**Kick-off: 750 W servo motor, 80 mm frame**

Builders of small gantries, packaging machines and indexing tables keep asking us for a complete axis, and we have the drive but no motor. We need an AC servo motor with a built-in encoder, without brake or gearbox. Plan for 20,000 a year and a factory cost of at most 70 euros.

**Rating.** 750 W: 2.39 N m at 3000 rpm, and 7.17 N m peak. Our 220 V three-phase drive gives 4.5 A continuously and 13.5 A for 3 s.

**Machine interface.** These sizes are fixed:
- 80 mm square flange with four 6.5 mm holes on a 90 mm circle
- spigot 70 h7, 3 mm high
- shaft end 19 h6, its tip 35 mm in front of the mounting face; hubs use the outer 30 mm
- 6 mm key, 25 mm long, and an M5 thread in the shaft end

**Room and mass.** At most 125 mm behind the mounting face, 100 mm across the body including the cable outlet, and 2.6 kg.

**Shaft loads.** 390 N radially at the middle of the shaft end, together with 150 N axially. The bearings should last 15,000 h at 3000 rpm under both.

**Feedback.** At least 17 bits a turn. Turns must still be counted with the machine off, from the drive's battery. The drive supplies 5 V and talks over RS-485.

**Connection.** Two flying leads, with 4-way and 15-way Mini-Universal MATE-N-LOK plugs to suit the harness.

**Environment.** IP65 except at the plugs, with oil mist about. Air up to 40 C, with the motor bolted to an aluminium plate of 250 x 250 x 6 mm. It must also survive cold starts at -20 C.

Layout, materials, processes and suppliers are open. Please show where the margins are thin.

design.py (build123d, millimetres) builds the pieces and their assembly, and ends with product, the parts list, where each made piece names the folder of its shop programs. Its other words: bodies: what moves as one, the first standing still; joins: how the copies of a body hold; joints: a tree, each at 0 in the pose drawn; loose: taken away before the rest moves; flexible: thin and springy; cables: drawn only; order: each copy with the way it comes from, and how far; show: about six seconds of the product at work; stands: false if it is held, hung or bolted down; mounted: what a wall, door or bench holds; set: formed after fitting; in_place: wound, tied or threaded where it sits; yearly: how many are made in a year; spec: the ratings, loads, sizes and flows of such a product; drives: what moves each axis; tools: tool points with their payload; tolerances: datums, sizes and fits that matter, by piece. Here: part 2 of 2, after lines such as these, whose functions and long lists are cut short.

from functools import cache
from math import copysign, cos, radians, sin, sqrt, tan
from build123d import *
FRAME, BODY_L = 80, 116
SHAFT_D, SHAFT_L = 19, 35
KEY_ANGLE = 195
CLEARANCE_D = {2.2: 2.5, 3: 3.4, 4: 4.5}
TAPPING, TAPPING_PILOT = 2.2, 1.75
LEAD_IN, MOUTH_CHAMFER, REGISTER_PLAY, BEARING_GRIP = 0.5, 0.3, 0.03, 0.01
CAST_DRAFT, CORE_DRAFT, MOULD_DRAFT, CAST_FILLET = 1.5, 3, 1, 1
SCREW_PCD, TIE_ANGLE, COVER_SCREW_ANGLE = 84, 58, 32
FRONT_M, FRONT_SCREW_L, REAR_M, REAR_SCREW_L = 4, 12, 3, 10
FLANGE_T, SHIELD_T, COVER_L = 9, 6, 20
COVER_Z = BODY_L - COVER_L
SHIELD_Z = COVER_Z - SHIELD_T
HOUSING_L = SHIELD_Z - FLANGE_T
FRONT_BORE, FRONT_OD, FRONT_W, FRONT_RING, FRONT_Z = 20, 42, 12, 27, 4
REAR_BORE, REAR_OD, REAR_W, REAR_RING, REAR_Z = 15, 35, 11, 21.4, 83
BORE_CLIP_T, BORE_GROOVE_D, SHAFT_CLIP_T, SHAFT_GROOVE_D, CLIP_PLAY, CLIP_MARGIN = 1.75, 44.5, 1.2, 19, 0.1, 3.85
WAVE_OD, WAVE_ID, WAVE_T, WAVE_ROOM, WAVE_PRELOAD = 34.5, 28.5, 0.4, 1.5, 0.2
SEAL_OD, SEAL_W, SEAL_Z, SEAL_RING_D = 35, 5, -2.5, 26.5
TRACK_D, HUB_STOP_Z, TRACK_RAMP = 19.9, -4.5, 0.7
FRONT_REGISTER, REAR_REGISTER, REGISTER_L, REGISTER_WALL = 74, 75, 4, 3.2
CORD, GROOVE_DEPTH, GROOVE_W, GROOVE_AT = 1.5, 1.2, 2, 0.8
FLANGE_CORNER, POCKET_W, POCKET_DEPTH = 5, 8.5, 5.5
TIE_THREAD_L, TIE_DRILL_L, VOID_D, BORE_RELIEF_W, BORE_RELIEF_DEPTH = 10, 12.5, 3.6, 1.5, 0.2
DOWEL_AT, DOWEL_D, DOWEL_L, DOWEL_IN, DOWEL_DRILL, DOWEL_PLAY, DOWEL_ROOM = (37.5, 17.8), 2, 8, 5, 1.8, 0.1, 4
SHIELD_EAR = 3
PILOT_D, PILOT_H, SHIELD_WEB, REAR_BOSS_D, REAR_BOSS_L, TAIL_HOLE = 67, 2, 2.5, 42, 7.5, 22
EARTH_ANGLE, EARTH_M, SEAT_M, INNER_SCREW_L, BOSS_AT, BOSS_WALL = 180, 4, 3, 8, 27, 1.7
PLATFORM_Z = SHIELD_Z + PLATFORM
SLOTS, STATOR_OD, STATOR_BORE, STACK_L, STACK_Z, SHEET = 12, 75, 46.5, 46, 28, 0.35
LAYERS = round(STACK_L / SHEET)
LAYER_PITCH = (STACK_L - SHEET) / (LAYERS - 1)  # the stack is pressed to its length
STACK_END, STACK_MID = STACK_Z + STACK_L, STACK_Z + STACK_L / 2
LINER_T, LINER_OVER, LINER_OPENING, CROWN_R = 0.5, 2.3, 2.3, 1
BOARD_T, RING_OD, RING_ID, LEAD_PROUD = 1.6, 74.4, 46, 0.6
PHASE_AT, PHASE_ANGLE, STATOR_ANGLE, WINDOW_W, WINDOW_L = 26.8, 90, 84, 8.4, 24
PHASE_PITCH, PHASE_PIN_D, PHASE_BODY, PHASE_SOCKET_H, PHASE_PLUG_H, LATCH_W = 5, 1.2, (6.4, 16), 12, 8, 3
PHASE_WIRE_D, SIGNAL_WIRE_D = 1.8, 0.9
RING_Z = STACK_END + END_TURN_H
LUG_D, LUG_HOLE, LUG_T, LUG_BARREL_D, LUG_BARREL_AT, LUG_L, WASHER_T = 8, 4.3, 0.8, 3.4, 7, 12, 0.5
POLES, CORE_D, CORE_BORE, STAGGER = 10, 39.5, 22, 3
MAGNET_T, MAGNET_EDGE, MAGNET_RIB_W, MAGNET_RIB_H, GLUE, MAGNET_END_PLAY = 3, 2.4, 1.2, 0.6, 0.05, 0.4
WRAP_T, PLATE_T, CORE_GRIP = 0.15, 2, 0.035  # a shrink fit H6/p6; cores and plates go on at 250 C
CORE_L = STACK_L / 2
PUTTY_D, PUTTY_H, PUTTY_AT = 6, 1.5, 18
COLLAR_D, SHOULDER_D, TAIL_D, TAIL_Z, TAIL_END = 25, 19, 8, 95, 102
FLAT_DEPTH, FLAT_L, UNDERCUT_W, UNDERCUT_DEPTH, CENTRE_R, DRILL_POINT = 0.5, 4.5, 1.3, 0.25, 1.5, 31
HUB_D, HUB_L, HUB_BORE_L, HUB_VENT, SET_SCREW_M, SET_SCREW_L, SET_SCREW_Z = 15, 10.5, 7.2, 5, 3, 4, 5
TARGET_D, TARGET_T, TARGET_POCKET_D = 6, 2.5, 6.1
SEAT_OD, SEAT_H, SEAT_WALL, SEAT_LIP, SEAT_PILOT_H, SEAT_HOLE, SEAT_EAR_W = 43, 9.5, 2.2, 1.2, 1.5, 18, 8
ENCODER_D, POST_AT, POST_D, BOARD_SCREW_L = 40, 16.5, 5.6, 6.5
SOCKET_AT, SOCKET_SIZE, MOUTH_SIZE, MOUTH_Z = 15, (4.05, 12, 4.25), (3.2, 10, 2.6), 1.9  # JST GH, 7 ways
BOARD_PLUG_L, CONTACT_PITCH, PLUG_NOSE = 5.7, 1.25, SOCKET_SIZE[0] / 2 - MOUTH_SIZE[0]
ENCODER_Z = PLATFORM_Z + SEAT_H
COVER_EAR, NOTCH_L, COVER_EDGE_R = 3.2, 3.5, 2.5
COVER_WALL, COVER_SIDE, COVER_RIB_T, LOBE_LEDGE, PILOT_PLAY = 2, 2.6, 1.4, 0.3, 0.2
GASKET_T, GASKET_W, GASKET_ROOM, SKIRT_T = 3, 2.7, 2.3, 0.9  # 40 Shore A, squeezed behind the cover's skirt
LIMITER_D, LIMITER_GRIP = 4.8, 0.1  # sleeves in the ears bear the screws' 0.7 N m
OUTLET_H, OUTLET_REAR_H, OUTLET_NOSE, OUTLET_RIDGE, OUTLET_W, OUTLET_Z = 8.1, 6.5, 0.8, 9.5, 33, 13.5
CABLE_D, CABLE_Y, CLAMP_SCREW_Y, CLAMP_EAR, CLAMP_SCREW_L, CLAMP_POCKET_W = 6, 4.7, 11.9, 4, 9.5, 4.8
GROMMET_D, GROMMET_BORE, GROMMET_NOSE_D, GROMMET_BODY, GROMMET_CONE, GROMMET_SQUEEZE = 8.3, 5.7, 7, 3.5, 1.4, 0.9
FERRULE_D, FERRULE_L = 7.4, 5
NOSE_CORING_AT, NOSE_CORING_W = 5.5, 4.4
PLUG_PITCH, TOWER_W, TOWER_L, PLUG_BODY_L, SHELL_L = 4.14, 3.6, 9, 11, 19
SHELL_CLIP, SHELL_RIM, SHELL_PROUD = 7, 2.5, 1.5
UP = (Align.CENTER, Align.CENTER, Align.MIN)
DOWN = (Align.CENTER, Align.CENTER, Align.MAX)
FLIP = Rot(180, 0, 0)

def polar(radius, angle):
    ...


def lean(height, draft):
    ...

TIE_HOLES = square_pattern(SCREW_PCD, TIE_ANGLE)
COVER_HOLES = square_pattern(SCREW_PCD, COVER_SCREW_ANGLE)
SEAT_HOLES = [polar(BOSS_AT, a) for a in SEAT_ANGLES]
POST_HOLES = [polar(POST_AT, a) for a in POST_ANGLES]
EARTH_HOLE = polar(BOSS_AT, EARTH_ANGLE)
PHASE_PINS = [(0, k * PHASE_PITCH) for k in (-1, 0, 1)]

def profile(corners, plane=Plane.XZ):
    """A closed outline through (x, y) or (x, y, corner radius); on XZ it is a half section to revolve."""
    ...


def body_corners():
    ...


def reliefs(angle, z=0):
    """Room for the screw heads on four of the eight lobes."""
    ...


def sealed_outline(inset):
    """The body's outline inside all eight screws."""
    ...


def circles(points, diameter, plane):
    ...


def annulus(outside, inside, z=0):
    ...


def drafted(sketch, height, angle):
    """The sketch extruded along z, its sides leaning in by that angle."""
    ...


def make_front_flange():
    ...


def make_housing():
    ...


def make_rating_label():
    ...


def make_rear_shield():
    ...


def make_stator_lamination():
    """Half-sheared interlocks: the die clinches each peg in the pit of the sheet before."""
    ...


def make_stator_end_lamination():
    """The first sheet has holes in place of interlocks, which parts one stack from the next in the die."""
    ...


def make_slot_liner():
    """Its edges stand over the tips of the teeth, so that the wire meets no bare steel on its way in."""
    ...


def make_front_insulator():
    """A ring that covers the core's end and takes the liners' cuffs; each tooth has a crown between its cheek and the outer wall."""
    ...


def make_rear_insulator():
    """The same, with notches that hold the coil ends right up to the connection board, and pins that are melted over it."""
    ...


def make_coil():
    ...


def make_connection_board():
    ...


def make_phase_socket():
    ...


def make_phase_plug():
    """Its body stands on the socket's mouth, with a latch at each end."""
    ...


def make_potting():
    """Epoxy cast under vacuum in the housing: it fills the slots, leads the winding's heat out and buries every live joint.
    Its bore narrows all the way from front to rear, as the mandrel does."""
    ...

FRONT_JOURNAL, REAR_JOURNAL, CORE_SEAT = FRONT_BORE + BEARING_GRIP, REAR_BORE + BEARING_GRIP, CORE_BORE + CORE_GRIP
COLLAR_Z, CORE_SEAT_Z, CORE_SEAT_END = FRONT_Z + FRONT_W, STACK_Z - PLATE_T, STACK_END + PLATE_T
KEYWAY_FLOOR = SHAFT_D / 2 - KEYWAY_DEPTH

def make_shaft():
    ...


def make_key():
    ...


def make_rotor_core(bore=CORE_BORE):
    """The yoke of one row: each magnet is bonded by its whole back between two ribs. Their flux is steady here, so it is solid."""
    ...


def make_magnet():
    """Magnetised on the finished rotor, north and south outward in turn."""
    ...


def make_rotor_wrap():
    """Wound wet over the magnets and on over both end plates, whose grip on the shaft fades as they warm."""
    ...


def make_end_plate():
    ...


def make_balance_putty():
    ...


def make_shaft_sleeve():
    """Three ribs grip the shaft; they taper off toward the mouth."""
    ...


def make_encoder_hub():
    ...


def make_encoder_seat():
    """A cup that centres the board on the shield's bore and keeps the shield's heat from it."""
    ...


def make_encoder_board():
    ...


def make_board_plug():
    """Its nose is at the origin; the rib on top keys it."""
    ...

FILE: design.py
def make_board_socket():
    with BuildPart() as socket:
        Box(*SOCKET_SIZE, align=UP)
        with Locations((PLUG_NOSE, 0, MOUTH_Z)):
            add(make_board_plug(), mode=Mode.SUBTRACT)
    return socket.part


# ---------------------------------------------------------------- cover and outlet

OUTLET_FACE = Plane.YZ.offset(FRAME / 2)
CABLE_HOLES = [(side * CABLE_Y, OUTLET_Z) for side in (1, -1)]
CLAMP_HOLES = [(side * CLAMP_SCREW_Y, OUTLET_Z) for side in (1, -1)]
CLAMP_PILOT_L = CLAMP_SCREW_L - CLAMP_EAR + 0.7


def cover_skin():
    with BuildPart() as skin:
        add(drafted(profile(body_corners(), Plane.XY), COVER_L, MOULD_DRAFT))
        fillet(skin.faces().sort_by(Axis.Z)[-1].edges(), COVER_EDGE_R)
        add(drafted(reliefs(COVER_SCREW_ANGLE, COVER_EAR), COVER_L, -MOULD_DRAFT), mode=Mode.SUBTRACT)
        with BuildSketch(OUTLET_FACE):  # a flat pad under the outlet clamp
            Trapezoid(OUTLET_W, COVER_L, 90 - MOULD_DRAFT, align=(Align.CENTER, Align.MIN))
        extrude(amount=-COVER_WALL - 1)
    return skin.part


def cover_side_holes():
    with BuildPart() as holes:
        extrude(circles(CABLE_HOLES, CABLE_D + 2 * PILOT_PLAY, OUTLET_FACE), -COVER_SIDE - 1, taper=MOULD_DRAFT)
        extrude(circles(CLAMP_HOLES, TAPPING_PILOT, OUTLET_FACE), -CLAMP_PILOT_L)
    return holes.part


@cache
def cover_room():
    depth = COVER_L - COVER_WALL
    with BuildPart() as room:
        add(drafted(sealed_outline(COVER_SIDE), depth, MOULD_DRAFT))
        fillet(room.faces().sort_by(Axis.Z)[-1].edges(), CAST_FILLET / 2)
        with BuildSketch():  # ribs that centre the cover on the shield's pilot
            with PolarLocations((PILOT_D + PILOT_PLAY) / 2, 4):
                Rectangle((FRAME - PILOT_D) / 2, COVER_RIB_T, align=(Align.MIN, Align.CENTER))
        extrude(amount=depth, taper=-MOULD_DRAFT / 2, mode=Mode.SUBTRACT)
        with BuildSketch(Plane.XY.offset(OUTLET_Z - TAPPING)):  # bosses for the clamp's screws
            with Locations(*[(FRAME / 2, y) for y, _ in CLAMP_HOLES]):
                Rectangle(CLAMP_PILOT_L + 1, 2 * TAPPING, align=(Align.MAX, Align.CENTER))
        extrude(amount=depth, taper=-MOULD_DRAFT / 2, mode=Mode.SUBTRACT)
    return room.part


def gasket_band(width):
    with BuildSketch() as sketch:
        add(sealed_outline(SKIRT_T))
        add(sealed_outline(SKIRT_T + width), mode=Mode.SUBTRACT)
    return sketch.sketch


def cover_rebates():
    """Notches over the shield's screws, and room for the gasket between skirt and ribs: ears and skirt stand on the shield."""
    with BuildPart() as rebates:
        extrude(gasket_band(GASKET_W + LEAD_IN), GASKET_ROOM)
        Cone(PILOT_D / 2 + 2 * LEAD_IN, PILOT_D / 2, 2 * LEAD_IN, align=UP)
        add(drafted(reliefs(TIE_ANGLE), NOTCH_L, CORE_DRAFT))
    return rebates.part


def make_encoder_cover():
    with BuildSketch(Plane.XY.offset(NOTCH_L)) as lobes:  # the lobes over the notches are hollow
        add(profile(body_corners(), Plane.XY))
        offset(amount=LOBE_LEDGE - COVER_WALL)
        add(reliefs(TIE_ANGLE), mode=Mode.INTERSECT)
        offset(amount=-LOBE_LEDGE - CAST_FILLET)
        offset(amount=CAST_FILLET)
    with BuildPart() as cover:
        add(cover_skin())
        add(cover_room(), mode=Mode.SUBTRACT)
        add(cover_rebates(), mode=Mode.SUBTRACT)
        add(drafted(lobes.sketch, COVER_L - COVER_WALL - NOTCH_L, MOULD_DRAFT), mode=Mode.SUBTRACT)
        with Locations(*COVER_HOLES):
            Hole((LIMITER_D - LIMITER_GRIP) / 2)
        add(cover_side_holes(), mode=Mode.SUBTRACT)
    return cover.part


def make_cover_gasket():
    with BuildPart() as gasket:
        extrude(gasket_band(GASKET_W), GASKET_T)
    return gasket.part


def make_ear_sleeve():
    with BuildPart() as sleeve:
        extrude(annulus(LIMITER_D, CLEARANCE_D[REAR_M]), COVER_EAR)
        chamfer(sleeve.edges().filter_by(GeomType.CIRCLE).group_by(SortBy.RADIUS)[-1], LIMITER_GRIP)
    return sleeve.part


def grommet_seats():
    """Cones that close the grommets on their cables as the clamp is screwed down."""
    with BuildPart() as seat:
        revolve(profile([(0, 0), (GROMMET_D / 2 + lean(GROMMET_BODY, MOULD_DRAFT), 0), (GROMMET_D / 2, GROMMET_BODY),
                         (GROMMET_NOSE_D / 2, GROMMET_BODY + GROMMET_CONE), (CABLE_D / 2 + PILOT_PLAY, OUTLET_H), (0, OUTLET_H)]), Axis.Z)
    with BuildPart() as seats:
        with Locations(*CABLE_HOLES):
            add(seat.part)
    return seats.part


def clamp_skin():
    with BuildPart() as skin:
        extrude(profile([(OUTLET_NOSE, 0), (COVER_L, 0), (COVER_L, OUTLET_REAR_H), (OUTLET_RIDGE, OUTLET_H), (OUTLET_NOSE, 1)], Plane.YZ),
                OUTLET_W, both=True)
        with BuildSketch():
            with Locations((0, (COVER_L + OUTLET_NOSE) / 2)):
                RectangleRounded(OUTLET_W, COVER_L - OUTLET_NOSE, COVER_EDGE_R)
        extrude(amount=OUTLET_H + 1, taper=CORE_DRAFT, mode=Mode.INTERSECT)
        with BuildSketch(Plane.XY.offset(CLAMP_EAR)):
            with Locations(*[(side * (CLAMP_SCREW_Y + CLAMP_POCKET_W / 2), OUTLET_Z) for side in (1, -1)]):
                SlotCenterToCenter(CLAMP_POCKET_W, CLAMP_POCKET_W)
        extrude(amount=OUTLET_H, taper=-MOULD_DRAFT, mode=Mode.SUBTRACT)
    return skin.part


def make_outlet_clamp():
    with BuildPart() as coring:  # the nose is hollow from below
        with BuildSketch():
            with Locations((0, NOSE_CORING_AT)):
                RectangleRounded(OUTLET_W - 2 * COVER_WALL, NOSE_CORING_W, CAST_FILLET)
        extrude(amount=OUTLET_H, taper=CORE_DRAFT)
        with Locations((0, 0, -COVER_WALL)):
            add(clamp_skin(), mode=Mode.INTERSECT)
    with BuildPart() as clamp:
        add(clamp_skin())
        add([grommet_seats(), coring.part], mode=Mode.SUBTRACT)
        with Locations(*CLAMP_HOLES):
            Hole(CLEARANCE_D[TAPPING] / 2)
    return clamp.part


def make_cable_grommet():
    body = GROMMET_BODY + GROMMET_SQUEEZE
    with BuildPart() as grommet:
        revolve(profile([(GROMMET_BORE / 2, 0), (GROMMET_D / 2, 0), (GROMMET_D / 2, body), (GROMMET_NOSE_D / 2, body + GROMMET_CONE),
                         (GROMMET_BORE / 2, body + GROMMET_CONE)]), Axis.Z)
    return grommet.part


def make_cable_ferrule():
    """Crimped onto a lead's sheath, it bears on the inside of the cover when the lead is pulled."""
    with BuildPart() as ferrule:  # the crimp's dents are left out
        extrude(annulus(FERRULE_D, CABLE_D), -FERRULE_L)
    return ferrule.part


# ---------------------------------------------------------------- standard parts

def ball_track(shoulder, width, play=0):
    return circles([(shoulder / 2 + width / 6, width / 2)], width / 2 + 2 * play, Plane.XZ)


def make_inner_ring(bore, shoulder, width):
    with BuildPart() as ring:
        extrude(annulus(shoulder, bore), width)
        chamfer(ring.edges().filter_by(GeomType.CIRCLE).group_by(SortBy.RADIUS)[0], LEAD_IN)
        revolve(ball_track(shoulder, width, BEARING_GRIP), Axis.Z, mode=Mode.SUBTRACT)
    return ring.part


def make_outer_ring(shoulder, outside, width):
    """With its balls and shields."""
    with BuildPart() as ring:
        extrude(annulus(outside, shoulder + 0.1), width)
        chamfer(ring.edges().filter_by(GeomType.CIRCLE).group_by(SortBy.RADIUS)[-1], LEAD_IN)
        for z in (0, width):
            extrude(annulus(outside - 6, shoulder, z), 0.3, both=True, mode=Mode.SUBTRACT)
        revolve(ball_track(shoulder, width), Axis.Z)
    return ring.part


def make_circlip(groove_d, band, thickness, lug_d):
    """The band runs outward from the groove on a shaft (positive) and inward in a bore."""
    lug_at = groove_d / 2 + (1.05 * lug_d / 2 if band > 0 else -1.05 * lug_d / 2)
    lugs = [(sqrt(lug_at ** 2 - (0.7 * lug_d) ** 2), side * 0.7 * lug_d) for side in (1, -1)]
    with BuildPart() as clip:
        with BuildSketch():
            add(annulus(*sorted((groove_d, groove_d + 2 * band), reverse=True)))
            Rectangle(groove_d, 1.2 * lug_d, align=(Align.MIN, Align.CENTER), mode=Mode.SUBTRACT)
            with Locations(*lugs):
                Circle(lug_d / 2)
                Circle(lug_d / 4, mode=Mode.SUBTRACT)
        extrude(amount=thickness)
    return clip.part


def make_wave_washer():
    """As fitted, a little into the ring that it presses."""
    rise = (WAVE_ROOM + WAVE_PRELOAD - WAVE_T) / 2
    with BuildPart() as washer:
        with BuildLine(mode=Mode.PRIVATE) as rims:
            for diameter in (WAVE_ID, WAVE_OD):
                Spline([(*polar(diameter / 2, a), rise * (1 - cos(radians(3 * a)))) for a in range(0, 360, 10)], periodic=True)
        add(Solid.extrude(Face.make_surface_from_curves(*rims.edges()), (0, 0, WAVE_T)))
    return washer.part


def make_shaft_seal():
    # Steel case and garter spring are left out
    lip, rim, ring = TRACK_D / 2 - 0.2, SEAL_OD / 2 + 0.1, SEAL_RING_D / 2
    with BuildPart() as seal:
        revolve(profile([(rim, 0, 0.4), (rim, SEAL_W - 0.8), (rim - 0.5, SEAL_W), (rim - 1.6, SEAL_W), (rim - 1.6, 1.8), (lip + 2.2, 1.8),
                         (lip + 2.6, SEAL_W - 0.8), (lip + 0.8, SEAL_W - 0.8), (lip, SEAL_W - 1.6), (lip + 0.7, 1.8), (lip, 1.1), (lip, 0.7),
                         (ring - 1.2, 0.7), (ring - 0.7, 0), (ring, 0), (ring + 0.2, 0.4), (rim - 1.4, 0.4), (rim - 1, 0)]), Axis.Z)
    return seal.part


def make_o_ring(register):
    with BuildPart() as ring:
        Torus((register - CORD) / 2, CORD / 2)
    return ring.part


def make_encoder_magnet():
    with BuildPart() as magnet:
        Cylinder(TARGET_D / 2, TARGET_T, align=UP)
        chamfer(magnet.edges().filter_by(GeomType.CIRCLE), 0.2)
    return magnet.part


def make_dowel():
    with BuildPart() as dowel:
        Cylinder((DOWEL_D + BEARING_GRIP) / 2, DOWEL_L, align=UP)
        chamfer(dowel.edges().filter_by(GeomType.CIRCLE), MOUTH_CHAMFER)
    return dowel.part


def make_cap_screw(d, length):
    head_d, key = {3: (5.5, 2.5), 4: (7, 3)}[d]
    with BuildPart() as screw:
        revolve(profile([(0, -length), (0.38 * d, -length), (d / 2, 0.12 * d - length), (d / 2, 0), (head_d / 2, 0),
                         (head_d / 2, d, 0.15 * d), (0, d)]), Axis.Z)
        with BuildSketch(Plane.XY.offset(d)):
            RegularPolygon(key / 2, 6, major_radius=False)
        extrude(amount=-0.55 * d, mode=Mode.SUBTRACT)
    return screw.part


def make_pan_screw(d, length):
    head_d, head_h = {2.2: (4.2, 1.8), 3: (5.6, 2.4), 4: (8, 3.1)}[d]
    tip_r, tip_l = (0.1 * d, 0.8 * d) if d == TAPPING else (0.38 * d, 0.12 * d)
    with BuildPart() as screw:
        revolve(profile([(0, -length), (tip_r, -length), (d / 2, tip_l - length), (d / 2, 0), (head_d / 2, 0),
                         (head_d / 2, head_h, head_h / 2), (0, head_h)]), Axis.Z)
        with BuildSketch(Plane.XY.offset(head_h)):
            for angle in (0, 90):
                Rectangle(d, d / 4, rotation=angle)
        extrude(amount=-0.6 * head_h, mode=Mode.SUBTRACT)
    return screw.part


def make_set_screw():
    with BuildPart() as screw:
        Cylinder(SET_SCREW_M / 2, SET_SCREW_L, align=DOWN)
        chamfer(screw.edges().sort_by(Axis.Z)[0], 0.12 * SET_SCREW_M)
        with BuildSketch():
            RegularPolygon(SET_SCREW_M / 4, 6, major_radius=False)
        extrude(amount=-SET_SCREW_M / 2, mode=Mode.SUBTRACT)
    return screw.part


def make_earth_lug():
    with BuildPart() as lug:
        with BuildSketch():
            Circle(LUG_D / 2)
            Rectangle(LUG_L, LUG_BARREL_D, align=(Align.MIN, Align.CENTER))
            Circle(LUG_HOLE / 2, mode=Mode.SUBTRACT)
        extrude(amount=LUG_T)
        barrel, centre = Plane.YZ.offset(LUG_BARREL_AT), [(0, (LUG_BARREL_D + LUG_T) / 2)]
        extrude(circles(centre, LUG_BARREL_D, barrel), LUG_L - LUG_BARREL_AT)
        extrude(circles(centre, PHASE_WIRE_D, barrel), LUG_L, mode=Mode.SUBTRACT)
    return lug.part


def make_earth_washer():
    with BuildPart() as washer:
        extrude(annulus(LUG_D, LUG_HOLE), WASHER_T)
        with PolarLocations(LUG_D / 2, 11):
            Box(2, 0.6, WASHER_T, align=UP, mode=Mode.SUBTRACT)
    return washer.part


def make_plug(columns, rows):
    """Keyed towers from the origin along x, then the body with its latch, then the back shell with its side clips and end rim."""
    width, height = columns * PLUG_PITCH + 2.8, rows * PLUG_PITCH + 1.4
    with BuildPart() as plug:
        with BuildSketch(Plane.YZ) as towers:
            with GridLocations(PLUG_PITCH, PLUG_PITCH, columns, rows):
                Rectangle(TOWER_W, TOWER_W)
            chamfer(towers.vertices().group_by(Axis.Y)[0], 0.8)
            with GridLocations(PLUG_PITCH, PLUG_PITCH, columns, rows):
                Circle(1.1, mode=Mode.SUBTRACT)
        extrude(amount=TOWER_L)
        with BuildSketch(Plane.YZ.offset(TOWER_L)):
            Rectangle(width, height)
        extrude(amount=PLUG_BODY_L)
        with BuildSketch(Plane.YZ.offset(TOWER_L + PLUG_BODY_L)):
            RectangleRounded(width + 2, height + 2, 1)
        extrude(amount=SHELL_L)
        for start, length in ((0, SHELL_CLIP), (SHELL_L - SHELL_RIM, SHELL_RIM)):
            with BuildSketch(Plane.YZ.offset(TOWER_L + PLUG_BODY_L + start)):
                RectangleRounded(width + 2 + 2 * SHELL_PROUD, height - 1, LEAD_IN)
            extrude(amount=length)
        latch = [(4, 1.2), (5.5, 0.2), (6.5, 0.2), (6.5, 1.4), (12, 1.4), (12, 0), (14, 0), (14, 1.6), (19, 2.4), (19, 3.8), (12, 2.8), (4, 2.4)]
        extrude(profile([(x, height / 2 + z) for x, z in latch]), TOWER_W / 2, both=True)
    return plug.part


# ---------------------------------------------------------------- assembly

MOTOR = Plane((0, 0, FRAME / 2), x_dir=(0, 1, 0), z_dir=(1, 0, 0)).location
STATOR = MOTOR * Rot(0, 0, STATOR_ANGLE)
ROTOR = MOTOR * Rot(0, 0, KEY_ANGLE)
OUTLET = MOTOR * Pos(0, 0, COVER_Z) * OUTLET_FACE.location
SOCKET = MOTOR * Pos(SOCKET_AT, 0, ENCODER_Z + BOARD_T)
PHASE_SOCKET = MOTOR * Rot(0, 0, PHASE_ANGLE) * Pos(PHASE_AT, 0, RING_Z + BOARD_T)
PHASE_PLUG = PHASE_SOCKET * Pos(0, 0, PHASE_SOCKET_H)
EARTH = MOTOR * Pos(*EARTH_HOLE, PLATFORM_Z) * Rot(0, 0, EARTH_ANGLE - 100)
FERRULE_AT = COVER_SIDE + lean(OUTLET_Z + FERRULE_D / 2, MOULD_DRAFT)
ENCODER_PLUG = Pos(-30, 80, 23) * Rot(0, 0, -14) * Rot(0, -28, 0) * Rot(38, 0, 0)
POWER_PLUG = Pos(85, 110, PLUG_PITCH + 2.2) * Rot(0, 0, 180)
TEETH = [STATOR * Rot(0, 0, 360 / SLOTS * k) for k in range(SLOTS)]
ROWS = [ROTOR * Pos(0, 0, STACK_Z + row * CORE_L) * Rot(0, 0, row * STAGGER) for row in (0, 1)]

if __name__ == "__main__":
    stator_lamination, rotor_core, liner, coil = make_stator_lamination(), make_rotor_core(), make_slot_liner(), make_coil()
    magnet, end_plate = make_magnet(), make_end_plate()
    front_screw, rear_screw = make_cap_screw(FRONT_M, FRONT_SCREW_L), make_cap_screw(REAR_M, REAR_SCREW_L)
    seat_screw, board_screw = make_pan_screw(SEAT_M, INNER_SCREW_L), make_pan_screw(TAPPING, BOARD_SCREW_L)
    clamp_screw, grommet, putty = make_pan_screw(TAPPING, CLAMP_SCREW_L), make_cable_grommet(), make_balance_putty()
    dowel, ear_sleeve, ferrule, groove = make_dowel(), make_ear_sleeve(), make_cable_ferrule(), GROOVE_AT + GROOVE_W / 2
    assembly = Compound(children=[
        MOTOR * Pos(0, 0, FLANGE_T) * make_housing(),  # Housing-1
        MOTOR * make_front_flange(),  # Front flange-1
        MOTOR * Pos(0, 0, SHIELD_Z) * make_rear_shield(),  # Rear shield-1
        MOTOR * Pos(0, 0, COVER_Z) * make_encoder_cover(),  # Encoder cover-1
        MOTOR * Pos(0, 0, COVER_Z) * make_cover_gasket(),  # Cover gasket-1
        *[MOTOR * Pos(*p, COVER_Z) * ear_sleeve for p in COVER_HOLES],  # Ear sleeve
        *[MOTOR * Pos(*p, POCKET_DEPTH) * FLIP * front_screw for p in TIE_HOLES],  # Front screw
        *[MOTOR * Pos(*p, SHIELD_Z + SHIELD_EAR) * rear_screw for p in TIE_HOLES],  # Rear screw
        *[MOTOR * Pos(*p, COVER_Z + COVER_EAR) * rear_screw for p in COVER_HOLES],  # Rear screw
        *[MOTOR * Pos(*DOWEL_AT, z) * dowel for z in (FLANGE_T + DOWEL_IN - DOWEL_L, SHIELD_Z - DOWEL_IN)],  # Dowel
        MOTOR * Pos(0, 0, FLANGE_T + groove) * make_o_ring(FRONT_REGISTER),  # Front O-ring-1
        MOTOR * Pos(0, 0, SHIELD_Z - groove) * make_o_ring(REAR_REGISTER),  # Rear O-ring-1
        MOTOR * Pos(0, 0, SEAL_Z) * make_shaft_seal(),  # Shaft seal-1
        Pos(FLANGE_T + HOUSING_L / 2, FRAME / 2, FRAME / 2) * Rot(-90, 0, 0) * make_rating_label(),  # Rating label-1
        STATOR * Pos(0, 0, STACK_Z) * make_stator_end_lamination(),  # Stator end lamination-1
        *[STATOR * Pos(0, 0, STACK_Z + k * LAYER_PITCH) * stator_lamination for k in range(1, LAYERS)],  # Stator lamination
        *[tooth * Rot(0, 0, 180 / SLOTS) * Pos(0, 0, STACK_Z - LINER_OVER) * liner for tooth in TEETH],  # Slot liner
        STATOR * Pos(0, 0, STACK_Z) * FLIP * make_front_insulator(),  # Front insulator-1
        STATOR * Pos(0, 0, STACK_END) * make_rear_insulator(),  # Rear insulator-1
        *[tooth * Pos(0, 0, STACK_MID) * coil for tooth in TEETH],  # Stator coil
        STATOR * Pos(0, 0, STACK_MID) * make_potting(),  # Potting-1
        STATOR * Pos(0, 0, RING_Z) * make_connection_board(),  # Connection board-1
        PHASE_SOCKET * make_phase_socket(),  # Phase socket-1
        PHASE_PLUG * make_phase_plug(),  # Phase plug-1
        ROTOR * make_shaft(),  # Shaft-1
        ROTOR * Pos(KEYWAY_FLOOR, 0, -SHAFT_L) * make_key(),  # Key-1
        ROTOR * Pos(0, 0, -SHAFT_L) * make_shaft_sleeve(),  # Shaft sleeve-1
        *[row * rotor_core for row in ROWS],  # Rotor core
        *[row * Rot(0, 0, 360 / POLES * k) * Pos(0, 0, MAGNET_END_PLAY / 2) * magnet for row in ROWS for k in range(POLES)],  # Rotor magnet
        *[ROTOR * Pos(0, 0, z) * end_plate for z in (CORE_SEAT_Z, STACK_END)],  # End plate
        ROTOR * Pos(0, 0, CORE_SEAT_Z) * make_rotor_wrap(),  # Rotor wrap-1
        *[ROTOR * place * putty for place in (Pos(PUTTY_AT, 0, CORE_SEAT_Z) * FLIP, Pos(-PUTTY_AT, 0, CORE_SEAT_END))],  # Balance putty
        ROTOR * Pos(0, 0, FRONT_Z) * make_inner_ring(FRONT_BORE, FRONT_RING, FRONT_W),  # Front bearing inner ring-1
        MOTOR * Pos(0, 0, FRONT_Z) * make_outer_ring(FRONT_RING, FRONT_OD, FRONT_W),  # Front bearing outer ring-1
        ROTOR * Pos(0, 0, REAR_Z) * make_inner_ring(REAR_BORE, REAR_RING, REAR_W),  # Rear bearing inner ring-1
        MOTOR * Pos(0, 0, REAR_Z) * make_outer_ring(REAR_RING, REAR_OD, REAR_W),  # Rear bearing outer ring-1
        MOTOR * Pos(0, 0, COLLAR_Z) * make_circlip(BORE_GROOVE_D, -3.6, BORE_CLIP_T, 5.6),  # Bore circlip-1
        ROTOR * Pos(0, 0, FRONT_Z - SHAFT_CLIP_T) * make_circlip(SHAFT_GROOVE_D, 2.4, SHAFT_CLIP_T, 3.8),  # Shaft circlip-1
        MOTOR * Pos(0, 0, REAR_Z + REAR_W - WAVE_PRELOAD) * make_wave_washer(),  # Wave washer-1
        ROTOR * Pos(0, 0, TAIL_Z) * make_encoder_hub(),  # Encoder hub-1
        ROTOR * Pos(TAIL_D / 2 - FLAT_DEPTH + SET_SCREW_L, 0, TAIL_Z + SET_SCREW_Z) * Rot(0, 90, 0) * make_set_screw(),  # Set screw-1
        ROTOR * Pos(0, 0, TAIL_Z + HUB_L - TARGET_T) * make_encoder_magnet(),  # Encoder magnet-1
        MOTOR * Pos(0, 0, PLATFORM_Z) * make_encoder_seat(),  # Encoder seat-1
        *[MOTOR * Pos(*p, PLATFORM_Z + SEAT_WALL) * seat_screw for p in SEAT_HOLES],  # Seat screw
        MOTOR * Pos(0, 0, ENCODER_Z) * make_encoder_board(),  # Encoder board-1
        *[MOTOR * Pos(*p, ENCODER_Z + BOARD_T) * board_screw for p in POST_HOLES],  # Board screw
        SOCKET * make_board_socket(),  # Board socket-1
        SOCKET * Pos(PLUG_NOSE, 0, MOUTH_Z) * make_board_plug(),  # Board plug-1
        EARTH * make_earth_lug(),  # Earth lug-1
        EARTH * Pos(0, 0, LUG_T) * make_earth_washer(),  # Earth washer-1
        EARTH * Pos(0, 0, LUG_T + WASHER_T) * make_pan_screw(EARTH_M, INNER_SCREW_L),  # Earth screw-1
        *[OUTLET * Pos(*p, -GROMMET_SQUEEZE / 3) * grommet for p in CABLE_HOLES],  # Cable grommet
        *[OUTLET * Pos(*p, -FERRULE_AT) * ferrule for p in CABLE_HOLES],  # Cable ferrule
        OUTLET * make_outlet_clamp(),  # Outlet clamp-1
        *[OUTLET * Pos(*p, CLAMP_EAR) * clamp_screw for p in CLAMP_HOLES],  # Clamp screw
        ENCODER_PLUG * make_plug(5, 3),  # Encoder plug-1
        POWER_PLUG * make_plug(2, 2),  # Power plug-1
    ])


# ---------------------------------------------------------------- product

def copies(name, last, first=1):
    return [f"{name}-{k}" for k in range(first, last + 1)]


def put(names, way, travel):
    return {"put": [names] if isinstance(names, str) else names, "from": way, "travel": travel}


def via(place, point, heading):
    """A point of a cable and its heading, both given in that place's own frame."""
    here, ahead = (place * Pos(*point)).position, (place * Pos(*point) * Pos(*heading)).position
    return ["frame", [round(v, 2) for v in here], [round(v, 3) for v in (ahead - here).normalized()]]


def core_end(cable, across, along):
    """Where a core enters its cable's sheath, just beyond the ferrule."""
    y, z = CABLE_HOLES[cable]
    return via(OUTLET, (y + across, z + along, -SHEATH_IN), (0, 0, 1))


FRONT, REAR, FAR_SIDE, WORLD = [-1, 0, 0], [1, 0, 0], [0, 1, 0], Location()
SHEATH_IN, CORE_AT, PLUG_L = FERRULE_AT + FERRULE_L + 1, 1.4, TOWER_L + PLUG_BODY_L + SHELL_L
STATOR_SHEETS, ROTOR_CORES = ["Stator end lamination-1", *copies("Stator lamination", LAYERS - 1)], copies("Rotor core", 2)
FRONT_BEARING = ["Front bearing inner ring-1", "Front bearing outer ring-1"]
REAR_BEARING = ["Rear bearing inner ring-1", "Rear bearing outer ring-1"]
# Inside the cover the cores run one above the other round the encoder; the earth core is the longest and slackest
PHASE_ROUTES = [[((x, PHASE_AT, z), (1, 0, 0)), ((20.3, 16, z), (0.1, -1, 0))] for x, z in ((10.5, 108.3), (7, 110.9), (4, 112.8))]
EARTH_ROUTE = [((-17, 26, 104), (1, 1, 0.3)), ((0, 31.8, 106), (1, 0, 0)), ((17, 27, 106), (1, -1, 0)), ((22, 14, 106.5), (0.1, -1, 0.1))]
POWER_ROUTE = [((85, 95, 55), (-3, 1, 0.4)), ((27, 100, 62), (-1, 0, 0.1)), ((2, 100, 63), (-1, 0.1, -0.1)), ((-9, 112, 45), (0, 0.4, -1)),
               ((14, 114, 26), (1, 0, -0.5))]
ENCODER_ROUTE = [((85, 86, 47), (-3, 1, 0.7)), ((23, 91, 58), (-1, 0, 0.05)), ((-2, 91, 57), (-1, 0.1, -0.2)), ((-12, 100, 39), (0, 0.3, -1)),
                 ((12, 101, 26), (1, 0, -0.1)), ((70, 78, 32), (1, -0.3, 0.3)), ((97, 66, 62), (0, 0, 1)), ((72, 64, 84), (-1, 0, 0)),
                 ((36, 62, 63), (-1, 0, -0.8))]

product = {
    "name": "AC servo motor 750 W",
    "yearly": 20000,
    "pieces": {
        "Housing": {"folder": "housing", "material": "aluminium 6063-T6", "finish": "anodised aluminium"},
        "Front flange": {"folder": "front_flange", "material": "aluminium A380", "finish": "aluminium"},
        "Rear shield": {"folder": "rear_shield", "material": "aluminium A380", "finish": "aluminium"},
        "Encoder cover": {"folder": "encoder_cover", "material": "PA6-GF30 V0", "finish": "black plastic"},
        "Outlet clamp": {"folder": "outlet_clamp", "material": "PA6-GF30 V0", "finish": "black plastic"},
        "Cover gasket": {"folder": "cover_gasket", "material": "rubber NBR", "finish": "black rubber"},
        "Cable grommet": {"folder": "cable_grommet", "material": "rubber NBR", "finish": "black rubber"},
        "Rating label": {"folder": "rating_label", "material": "PET", "finish": "#c8cacc plastic"},
        # Fully processed strip to EN 10106, insulated on both sides by the mill
        "Stator lamination": {"folder": "stator_lamination", "material": "electrical steel M270-35A", "finish": "steel"},
        "Stator end lamination": {"folder": "stator_end_lamination", "material": "electrical steel M270-35A", "finish": "steel"},
        "Rotor core": {"folder": "rotor_core", "material": "sintered steel", "finish": "steel"},
        "Slot liner": {"folder": "slot_liner", "material": "PET", "finish": "#efe9d8 plastic"},
        "Front insulator": {"folder": "front_insulator", "material": "PBT-GF30 V0", "finish": "#e2d3ae plastic"},
        "Rear insulator": {"folder": "rear_insulator", "material": "PBT-GF30 V0", "finish": "#e2d3ae plastic", "set": True},
        "Stator coil": {"folder": "stator_coil", "material": "copper", "finish": "copper", "flexible": True},
        "Connection board": {"folder": "connection_board", "material": "FR4", "finish": "green plastic"},
        "Shaft": {"folder": "shaft", "material": "alloy steel 42CrMo4", "finish": "steel"},
        "End plate": {"folder": "end_plate", "material": "stainless steel 304", "finish": "stainless steel"},
        "Shaft sleeve": {"folder": "shaft_sleeve", "material": "LDPE", "finish": "#b4b6b4 translucent plastic", "flexible": True},
        "Encoder hub": {"folder": "encoder_hub", "material": "brass C360", "finish": "brass"},
        "Encoder seat": {"folder": "encoder_seat", "material": "PBT-GF30 V0", "finish": "#4a3526 plastic"},
        "Encoder board": {"folder": "encoder_board", "material": "FR4", "finish": "green plastic"},
        "Rotor magnet": {"bought": "NdFeB arc magnet N42SH 12 x 3 x 22.6, nickel plated", "material": "NdFeB", "finish": "nickel", "grams": 5.7},
        "Rotor wrap": {"bought": "aramid roving, wound wet with epoxy", "material": "aramid", "finish": "#d9c36a plastic", "grams": 1.5,
                       "flexible": True},
        "Potting": {"bought": "two-part filled epoxy potting resin, class F, 1.6 g/cm3", "material": "epoxy", "finish": "amber clear", "grams": 80},
        "Balance putty": {"bought": "epoxy balancing putty", "material": "epoxy", "finish": "#3f6fb0 plastic", "grams": 0.1},
        "Key": {"bought": "parallel key DIN 6885 AB 6x6x25", "material": "steel C45", "finish": "steel", "grams": 7},
        # The 6004 comes only from makers who rate it at 9.95 kN or more
        "Front bearing inner ring": {"bought": "BEARING 6004"},
        "Front bearing outer ring": {"bought": "BEARING 6004"},
        "Rear bearing inner ring": {"bought": "BEARING 6202"},
        "Rear bearing outer ring": {"bought": "BEARING 6202"},
        "Bore circlip": {"bought": "circlip DIN 472 42x1.75", "material": "spring steel", "finish": "blackened steel", "grams": 6, "flexible": True},
        "Shaft circlip": {"bought": "circlip DIN 471 20x1.2", "material": "spring steel", "finish": "blackened steel", "grams": 1.4, "flexible": True},
        "Wave washer": {"bought": "bearing preload wave washer 34.5 x 28.5 x 0.4, free height 3, 80 N at 1.5", "material": "spring steel",
                        "finish": "blackened steel", "grams": 1, "flexible": True},
        "Shaft seal": {"bought": "radial shaft lip seal TC 20x35x5 NBR", "material": "rubber NBR", "finish": "black rubber", "grams": 6},
        "Front O-ring": {"bought": "ORING 71x1.5", "material": "rubber NBR"},
        "Rear O-ring": {"bought": "ORING 72x1.5", "material": "rubber NBR"},
        "Front screw": {"bought": "ISO4762 M4x12", "finish": "zinc steel"},
        "Rear screw": {"bought": "ISO4762 M3x10", "finish": "zinc steel"},
        "Ear sleeve": {"bought": "knurled compression limiter for M3, 4.8 x 3.4 x 3.2", "material": "brass C360", "finish": "brass", "grams": 0.25},
        "Cable ferrule": {"bought": "strain relief crimp ferrule for 6 mm cable, 7.4 x 5", "material": "copper", "finish": "tin", "grams": 0.65},
        "Dowel": {"bought": "ISO2338 2x8"},
        "Seat screw": {"bought": "ISO7045 M3x8"},
        "Board screw": {"bought": "TAPPING 2.2x6.5"},
        "Clamp screw": {"bought": "TAPPING 2.2x9.5"},
        "Set screw": {"bought": "ISO4026 M3x4"},
        "Earth screw": {"bought": "ISO7045 M4x8"},

        "Earth washer": {"bought": "serrated lock washer DIN 6798 A 4.3", "material": "spring steel", "finish": "zinc steel", "grams": 0.12},
        "Earth lug": {"bought": "crimp ring terminal DIN 46234 4-1, tinned", "material": "copper", "finish": "tin", "grams": 0.8},
        "Encoder magnet": {"bought": "NdFeB disc magnet N35SH 6 x 2.5, magnetised across its diameter", "material": "NdFeB", "finish": "nickel",
                           "grams": 0.5},
        "Board socket": {"bought": "JST SM07B-GHS-TB socket, 7 ways, 50 V 1 A", "material": "PA6", "finish": "#efe9d8 plastic", "grams": 0.3},
        "Board plug": {"bought": "JST GHR-07V-S plug, 7 ways, 50 V 1 A", "material": "PA6", "finish": "white plastic", "grams": 0.2},
        "Phase socket": {"bought": "keyed board socket with sealed base, 3 ways at 5 mm, 400 V 15 A, 150 C", "material": "PPS-GF40",
                         "finish": "black plastic", "grams": 2},
        "Phase plug": {"bought": "keyed latching plug with crimp contacts, 3 ways at 5 mm, 400 V 15 A, 150 C", "material": "PA6",
                       "finish": "white plastic", "grams": 2},
        "Encoder plug": {"bought": "Mini-Universal MATE-N-LOK plug with back shell, 15 ways", "material": "PA6", "finish": "black plastic", "grams": 10},
        "Power plug": {"bought": "Mini-Universal MATE-N-LOK plug with back shell, 4 ways, 600 V 9.5 A", "material": "PA6",
                       "finish": "black plastic", "grams": 5},
    },
    "bodies": {
        "frame": ["Housing-1"],
        "rotor": ["Shaft-1", "Key-1", *ROTOR_CORES, *copies("Rotor magnet", 2 * POLES), *copies("End plate", 2), "Rotor wrap-1",
                  *copies("Balance putty", 2), FRONT_BEARING[0], REAR_BEARING[0], "Shaft circlip-1", "Encoder hub-1", "Set screw-1",
                  "Encoder magnet-1"],
        "sleeve": ["Shaft sleeve-1"],
    },
    # Every machine screw and the set screw goes in with medium thread locker, which is not listed as a join
    "joins": [
        *[[a, b, "crimp"] for a, b in zip(STATOR_SHEETS, STATOR_SHEETS[1:])],  # the interlocks, clinched in the die
        *[[sheet, "Housing-1", "press"] for sheet in STATOR_SHEETS[round(BORE_RELIEF_W / SHEET):]],
        *[[part, "Shaft-1", "press"] for part in (*ROTOR_CORES, *copies("End plate", 2), FRONT_BEARING[0], REAR_BEARING[0], "Key-1")],
        # The magnets are bonded with a heat-cured epoxy of class F
        *[[name, ROTOR_CORES[k // POLES], "glue"] for k, name in enumerate(copies("Rotor magnet", 2 * POLES))],
        *[["Rotor wrap-1", name, "glue"] for name in (*copies("Rotor magnet", 2 * POLES), *copies("End plate", 2))],
        *[[f"Balance putty-{k}", f"End plate-{k}", "glue"] for k in (1, 2)],
        *[[name, "Connection board-1", "solder"] for name in copies("Stator coil", SLOTS)],
        ["Rear insulator-1", "Connection board-1", "stake"],
        *[["Potting-1", name, "glue"] for name in (STATOR_SHEETS[-1], "Front insulator-1", "Rear insulator-1", "Housing-1")],
        *[[name, "Housing-1", "press"] for name in copies("Dowel", 2)],
        ["Shaft seal-1", "Front flange-1", "press"],
        *[[name, "Encoder cover-1", "press"] for name in copies("Ear sleeve", 4)],
        ["Phase socket-1", "Connection board-1", "solder"],
        ["Phase plug-1", "Phase socket-1", "snap"],
        ["Encoder magnet-1", "Encoder hub-1", "glue"],
        ["Board socket-1", "Encoder board-1", "solder"],
        ["Board plug-1", "Board socket-1", "press"],  # held by its own latch
        ["Rating label-1", "Housing-1", "glue"],
    ],
    "joints": [
        {"name": "shaft", "type": "hinge", "on": "frame", "moves": "rotor", "at": [FRONT_Z + FRONT_W / 2, 0, FRAME / 2], "axis": FRONT},
        {"name": "sleeve", "type": "slide", "on": "rotor", "moves": "sleeve", "at": [-SHAFT_L, 0, FRAME / 2], "axis": FRONT,
         "range": [0, 45], "loose": True},
    ],
    "drives": [{"joint": "shaft", "by": ["Stator coil-1", "Rotor magnet-1"], "rated": 2.39, "peak": 7.17, "speed": 18000, "brake": False}],
    "tools": [{"on": "Shaft-1", "at": [-SHAFT_L / 2, 0, FRAME / 2], "payload_kg": 40}],  # a radial load of 390 N, not a mass
    # Power: U, V, W from the cabinet's servo drive, 220 V, 4.5 A rated and 13.5 A peak, on four cores of 0.75 mm2.
    #   Plug pins 1 to 4: U black, V white and W red to the 15 A phase plug on the connection board, earth yellow-green to the lug on the shield.
    #   The outer plug's 9.5 A is a continuous rating; the drive limits the peak to 3 s and the r.m.s. current to 4.5 A.
    #   The housing's joint faces and threads are masked from anodising, so that its screws carry the earth on to the flange.
    # Feedback: 5 V, 0.1 A from the drive, 0 V, the RS-485 pair, the 3.6 V battery pair and the screen, to the board's socket.
    # Fuses, contactor and stop button are the cabinet's; the motor has no brake, fan or heat sensor.
    "cables": [
        *[{"d": CABLE_D, "finish": "black rubber",
           "through": [core_end(k, 0, 0), via(OUTLET, (*CABLE_HOLES[k], OUTLET_H + 2), (0, 0, 1)), *[via(WORLD, *p) for p in route],
                       via(plug, (PLUG_L, 0, 0), (-1, 0, 0))]}
          for k, (route, plug) in enumerate(((POWER_ROUTE, POWER_PLUG), (ENCODER_ROUTE, ENCODER_PLUG)))],
        *[{"d": PHASE_WIRE_D, "finish": f"{colour} plastic",
           "through": [via(PHASE_PLUG, (*pin, PHASE_PLUG_H), (0, 0, 1)), *[via(MOTOR, *p) for p in route], core_end(0, *polar(CORE_AT, angle))]}
          for pin, route, colour, angle in zip(PHASE_PINS, PHASE_ROUTES, ("white", "black", "red"), (180, 0, 90))],
        {"d": PHASE_WIRE_D, "finish": "#9acd32 plastic",
         "through": [via(EARTH, (LUG_L, 0, (LUG_BARREL_D + LUG_T) / 2), (1, 0, 0)), *[via(MOTOR, *p) for p in EARTH_ROUTE], core_end(0, 0, -CORE_AT)]},
        *[{"d": SIGNAL_WIRE_D, "finish": f"{colour} plastic",
           "through": [via(SOCKET, (PLUG_NOSE + BOARD_PLUG_L, CONTACT_PITCH * k, MOUTH_Z), (1, 0, 0)), core_end(1, 0.6 * k, 0.6 * (-1) ** k)]}
          for k, colour in enumerate(("red", "black", "blue", "yellow", "orange", "brown", "grey"), -3)],
    ],
    # Both leads are made up through clamp, grommets and cover. They are pushed in to be plugged, and drawn back to their ferrules
    # as the cover closes.
    "order": [
        {"put": STATOR_SHEETS[:1]},
        *[put(sheet, REAR, 10) for sheet in STATOR_SHEETS[1:]],
        put("Front insulator-1", FRONT, 15),
        put(copies("Slot liner", SLOTS), REAR, 55),
        put("Rear insulator-1", REAR, 15),
        {"put": copies("Stator coil", SLOTS), "in_place": "wound"},
        {"group": "connections", "steps": [{"put": ["Connection board-1"]}, put("Phase socket-1", REAR, 10)]},
        put("@connections", REAR, 15),
        put("Housing-1", FRONT, 80),  # heated to 140 C; a fixture clocks its flats to the core's index notches
        {"put": ["Potting-1"], "in_place": "poured"},  # round a stepped mandrel, which is drawn to the front
        put("Dowel-1", FRONT, 10),
        put("Dowel-2", REAR, 10),
        {"group": "rotor and flange", "steps": [
            {"put": ["Shaft-1"]},
            put("End plate-1", REAR, 78),
            put("Rotor core-1", REAR, 78),
            put("Rotor core-2", REAR, 55),  # a fixture on the ribs sets the stagger
            put("End plate-2", REAR, 35),
            *[put(name, [0, *polar(1, KEY_ANGLE + k // POLES * STAGGER + 360 / POLES * k)], 10)
              for k, name in enumerate(copies("Rotor magnet", 2 * POLES))],
            {"put": ["Rotor wrap-1"], "in_place": "wound"},
            put("Balance putty-1", FRONT, 10),
            put("Balance putty-2", REAR, 10),
            put(REAR_BEARING, REAR, 25),
            {"group": "flange", "steps": [{"put": ["Front flange-1"]}, put(FRONT_BEARING, REAR, 25), put("Bore circlip-1", REAR, 15),
                                          put("Front O-ring-1", REAR, 20)]},
            put("@flange", FRONT, 65),
            put("Shaft circlip-1", FRONT, 50),
        ]},
        put("@rotor and flange", FRONT, 100),
        put(copies("Front screw", 4), FRONT, 25),
        {"group": "shield", "steps": [{"put": ["Rear shield-1"]}, put("Wave washer-1", FRONT, 20), put("Rear O-ring-1", FRONT, 15)]},
        put("@shield", REAR, 30),
        put(copies("Rear screw", 4), REAR, 25),
        put("Shaft seal-1", FRONT, 45),
        put("Encoder hub-1", REAR, 15),
        put("Set screw-1", [0, *polar(1, KEY_ANGLE)], 10),
        put("Encoder magnet-1", REAR, 10),
        put("Encoder seat-1", REAR, 20),
        put(copies("Seat screw", 2), REAR, 20),
        {"group": "encoder", "steps": [{"put": ["Encoder board-1"]}, put("Board socket-1", REAR, 10)]},
        put("@encoder", REAR, 15),
        put(copies("Board screw", 3), REAR, 15),
        put("Earth lug-1", REAR, 20),
        put("Earth washer-1", REAR, 20),
        put("Earth screw-1", REAR, 25),
        put("Phase plug-1", REAR, 30),
        put("Board plug-1", FAR_SIDE, 10),
        {"group": "cover", "steps": [{"put": ["Encoder cover-1"]}, put(copies("Ear sleeve", 4), FRONT, 10),
                                     put(copies("Cable ferrule", 2), FRONT, 25), put("Cover gasket-1", FRONT, 10)]},
        put("@cover", REAR, 30),
        put(copies("Rear screw", 8, 5), REAR, 30),
        put(copies("Cable grommet", 2), FAR_SIDE, 10),
        put("Outlet clamp-1", FAR_SIDE, 15),
        put(copies("Clamp screw", 2), FAR_SIDE, 20),
        put("Rating label-1", FAR_SIDE, 10),
        put("Key-1", [0, *polar(1, KEY_ANGLE)], 10),
        put("Shaft sleeve-1", FRONT, 40),
        put(["Encoder plug-1", "Power plug-1"], FAR_SIDE, 20),
    ],
    "show": [{"move": {"sleeve": 45}, "seconds": 0.8}, {"move": {"shaft": 90}, "seconds": 0.6}, {"move": {"shaft": 180}, "seconds": 0.6},
             {"move": {"shaft": -90}, "seconds": 1}, {"move": {"shaft": 1440}, "seconds": 3}],
    "stands": False,
    "mounted": ["Front flange-1"],
    # The rotor's shrink fit, which carries the whole torque
    "tolerances": {"Shaft": {"features": [{"at": [CORE_SEAT / 2, 0, STACK_MID], "size": "h6"}]},
                   "Rotor core": {"features": [{"at": [0, 0, CORE_L / 2], "size": "H6"}]},
                   "End plate": {"features": [{"at": [0, 0, PLATE_T / 2], "size": "H6"}]}},
    "spec": {
        "grams": 2440,
        "volts": 220, "watts": 750, "ip": 65,  # from a servo drive, at the shaft, and without the plugs
        "mates": [["Front flange-1", "PCD 90"], ["Shaft-1", "M5"]],
        "loads": [{"on": "Shaft-1", "newtons": 390, "way": [0, 0, -1], "at": [-SHAFT_L / 2, 0, FRAME / 2]},
                  {"on": "Shaft-1", "newtons": 150, "way": REAR, "at": [-SHAFT_L, 0, FRAME / 2]},
                  {"joint": "shaft", "newton_metres": 7.17}],
    },
}
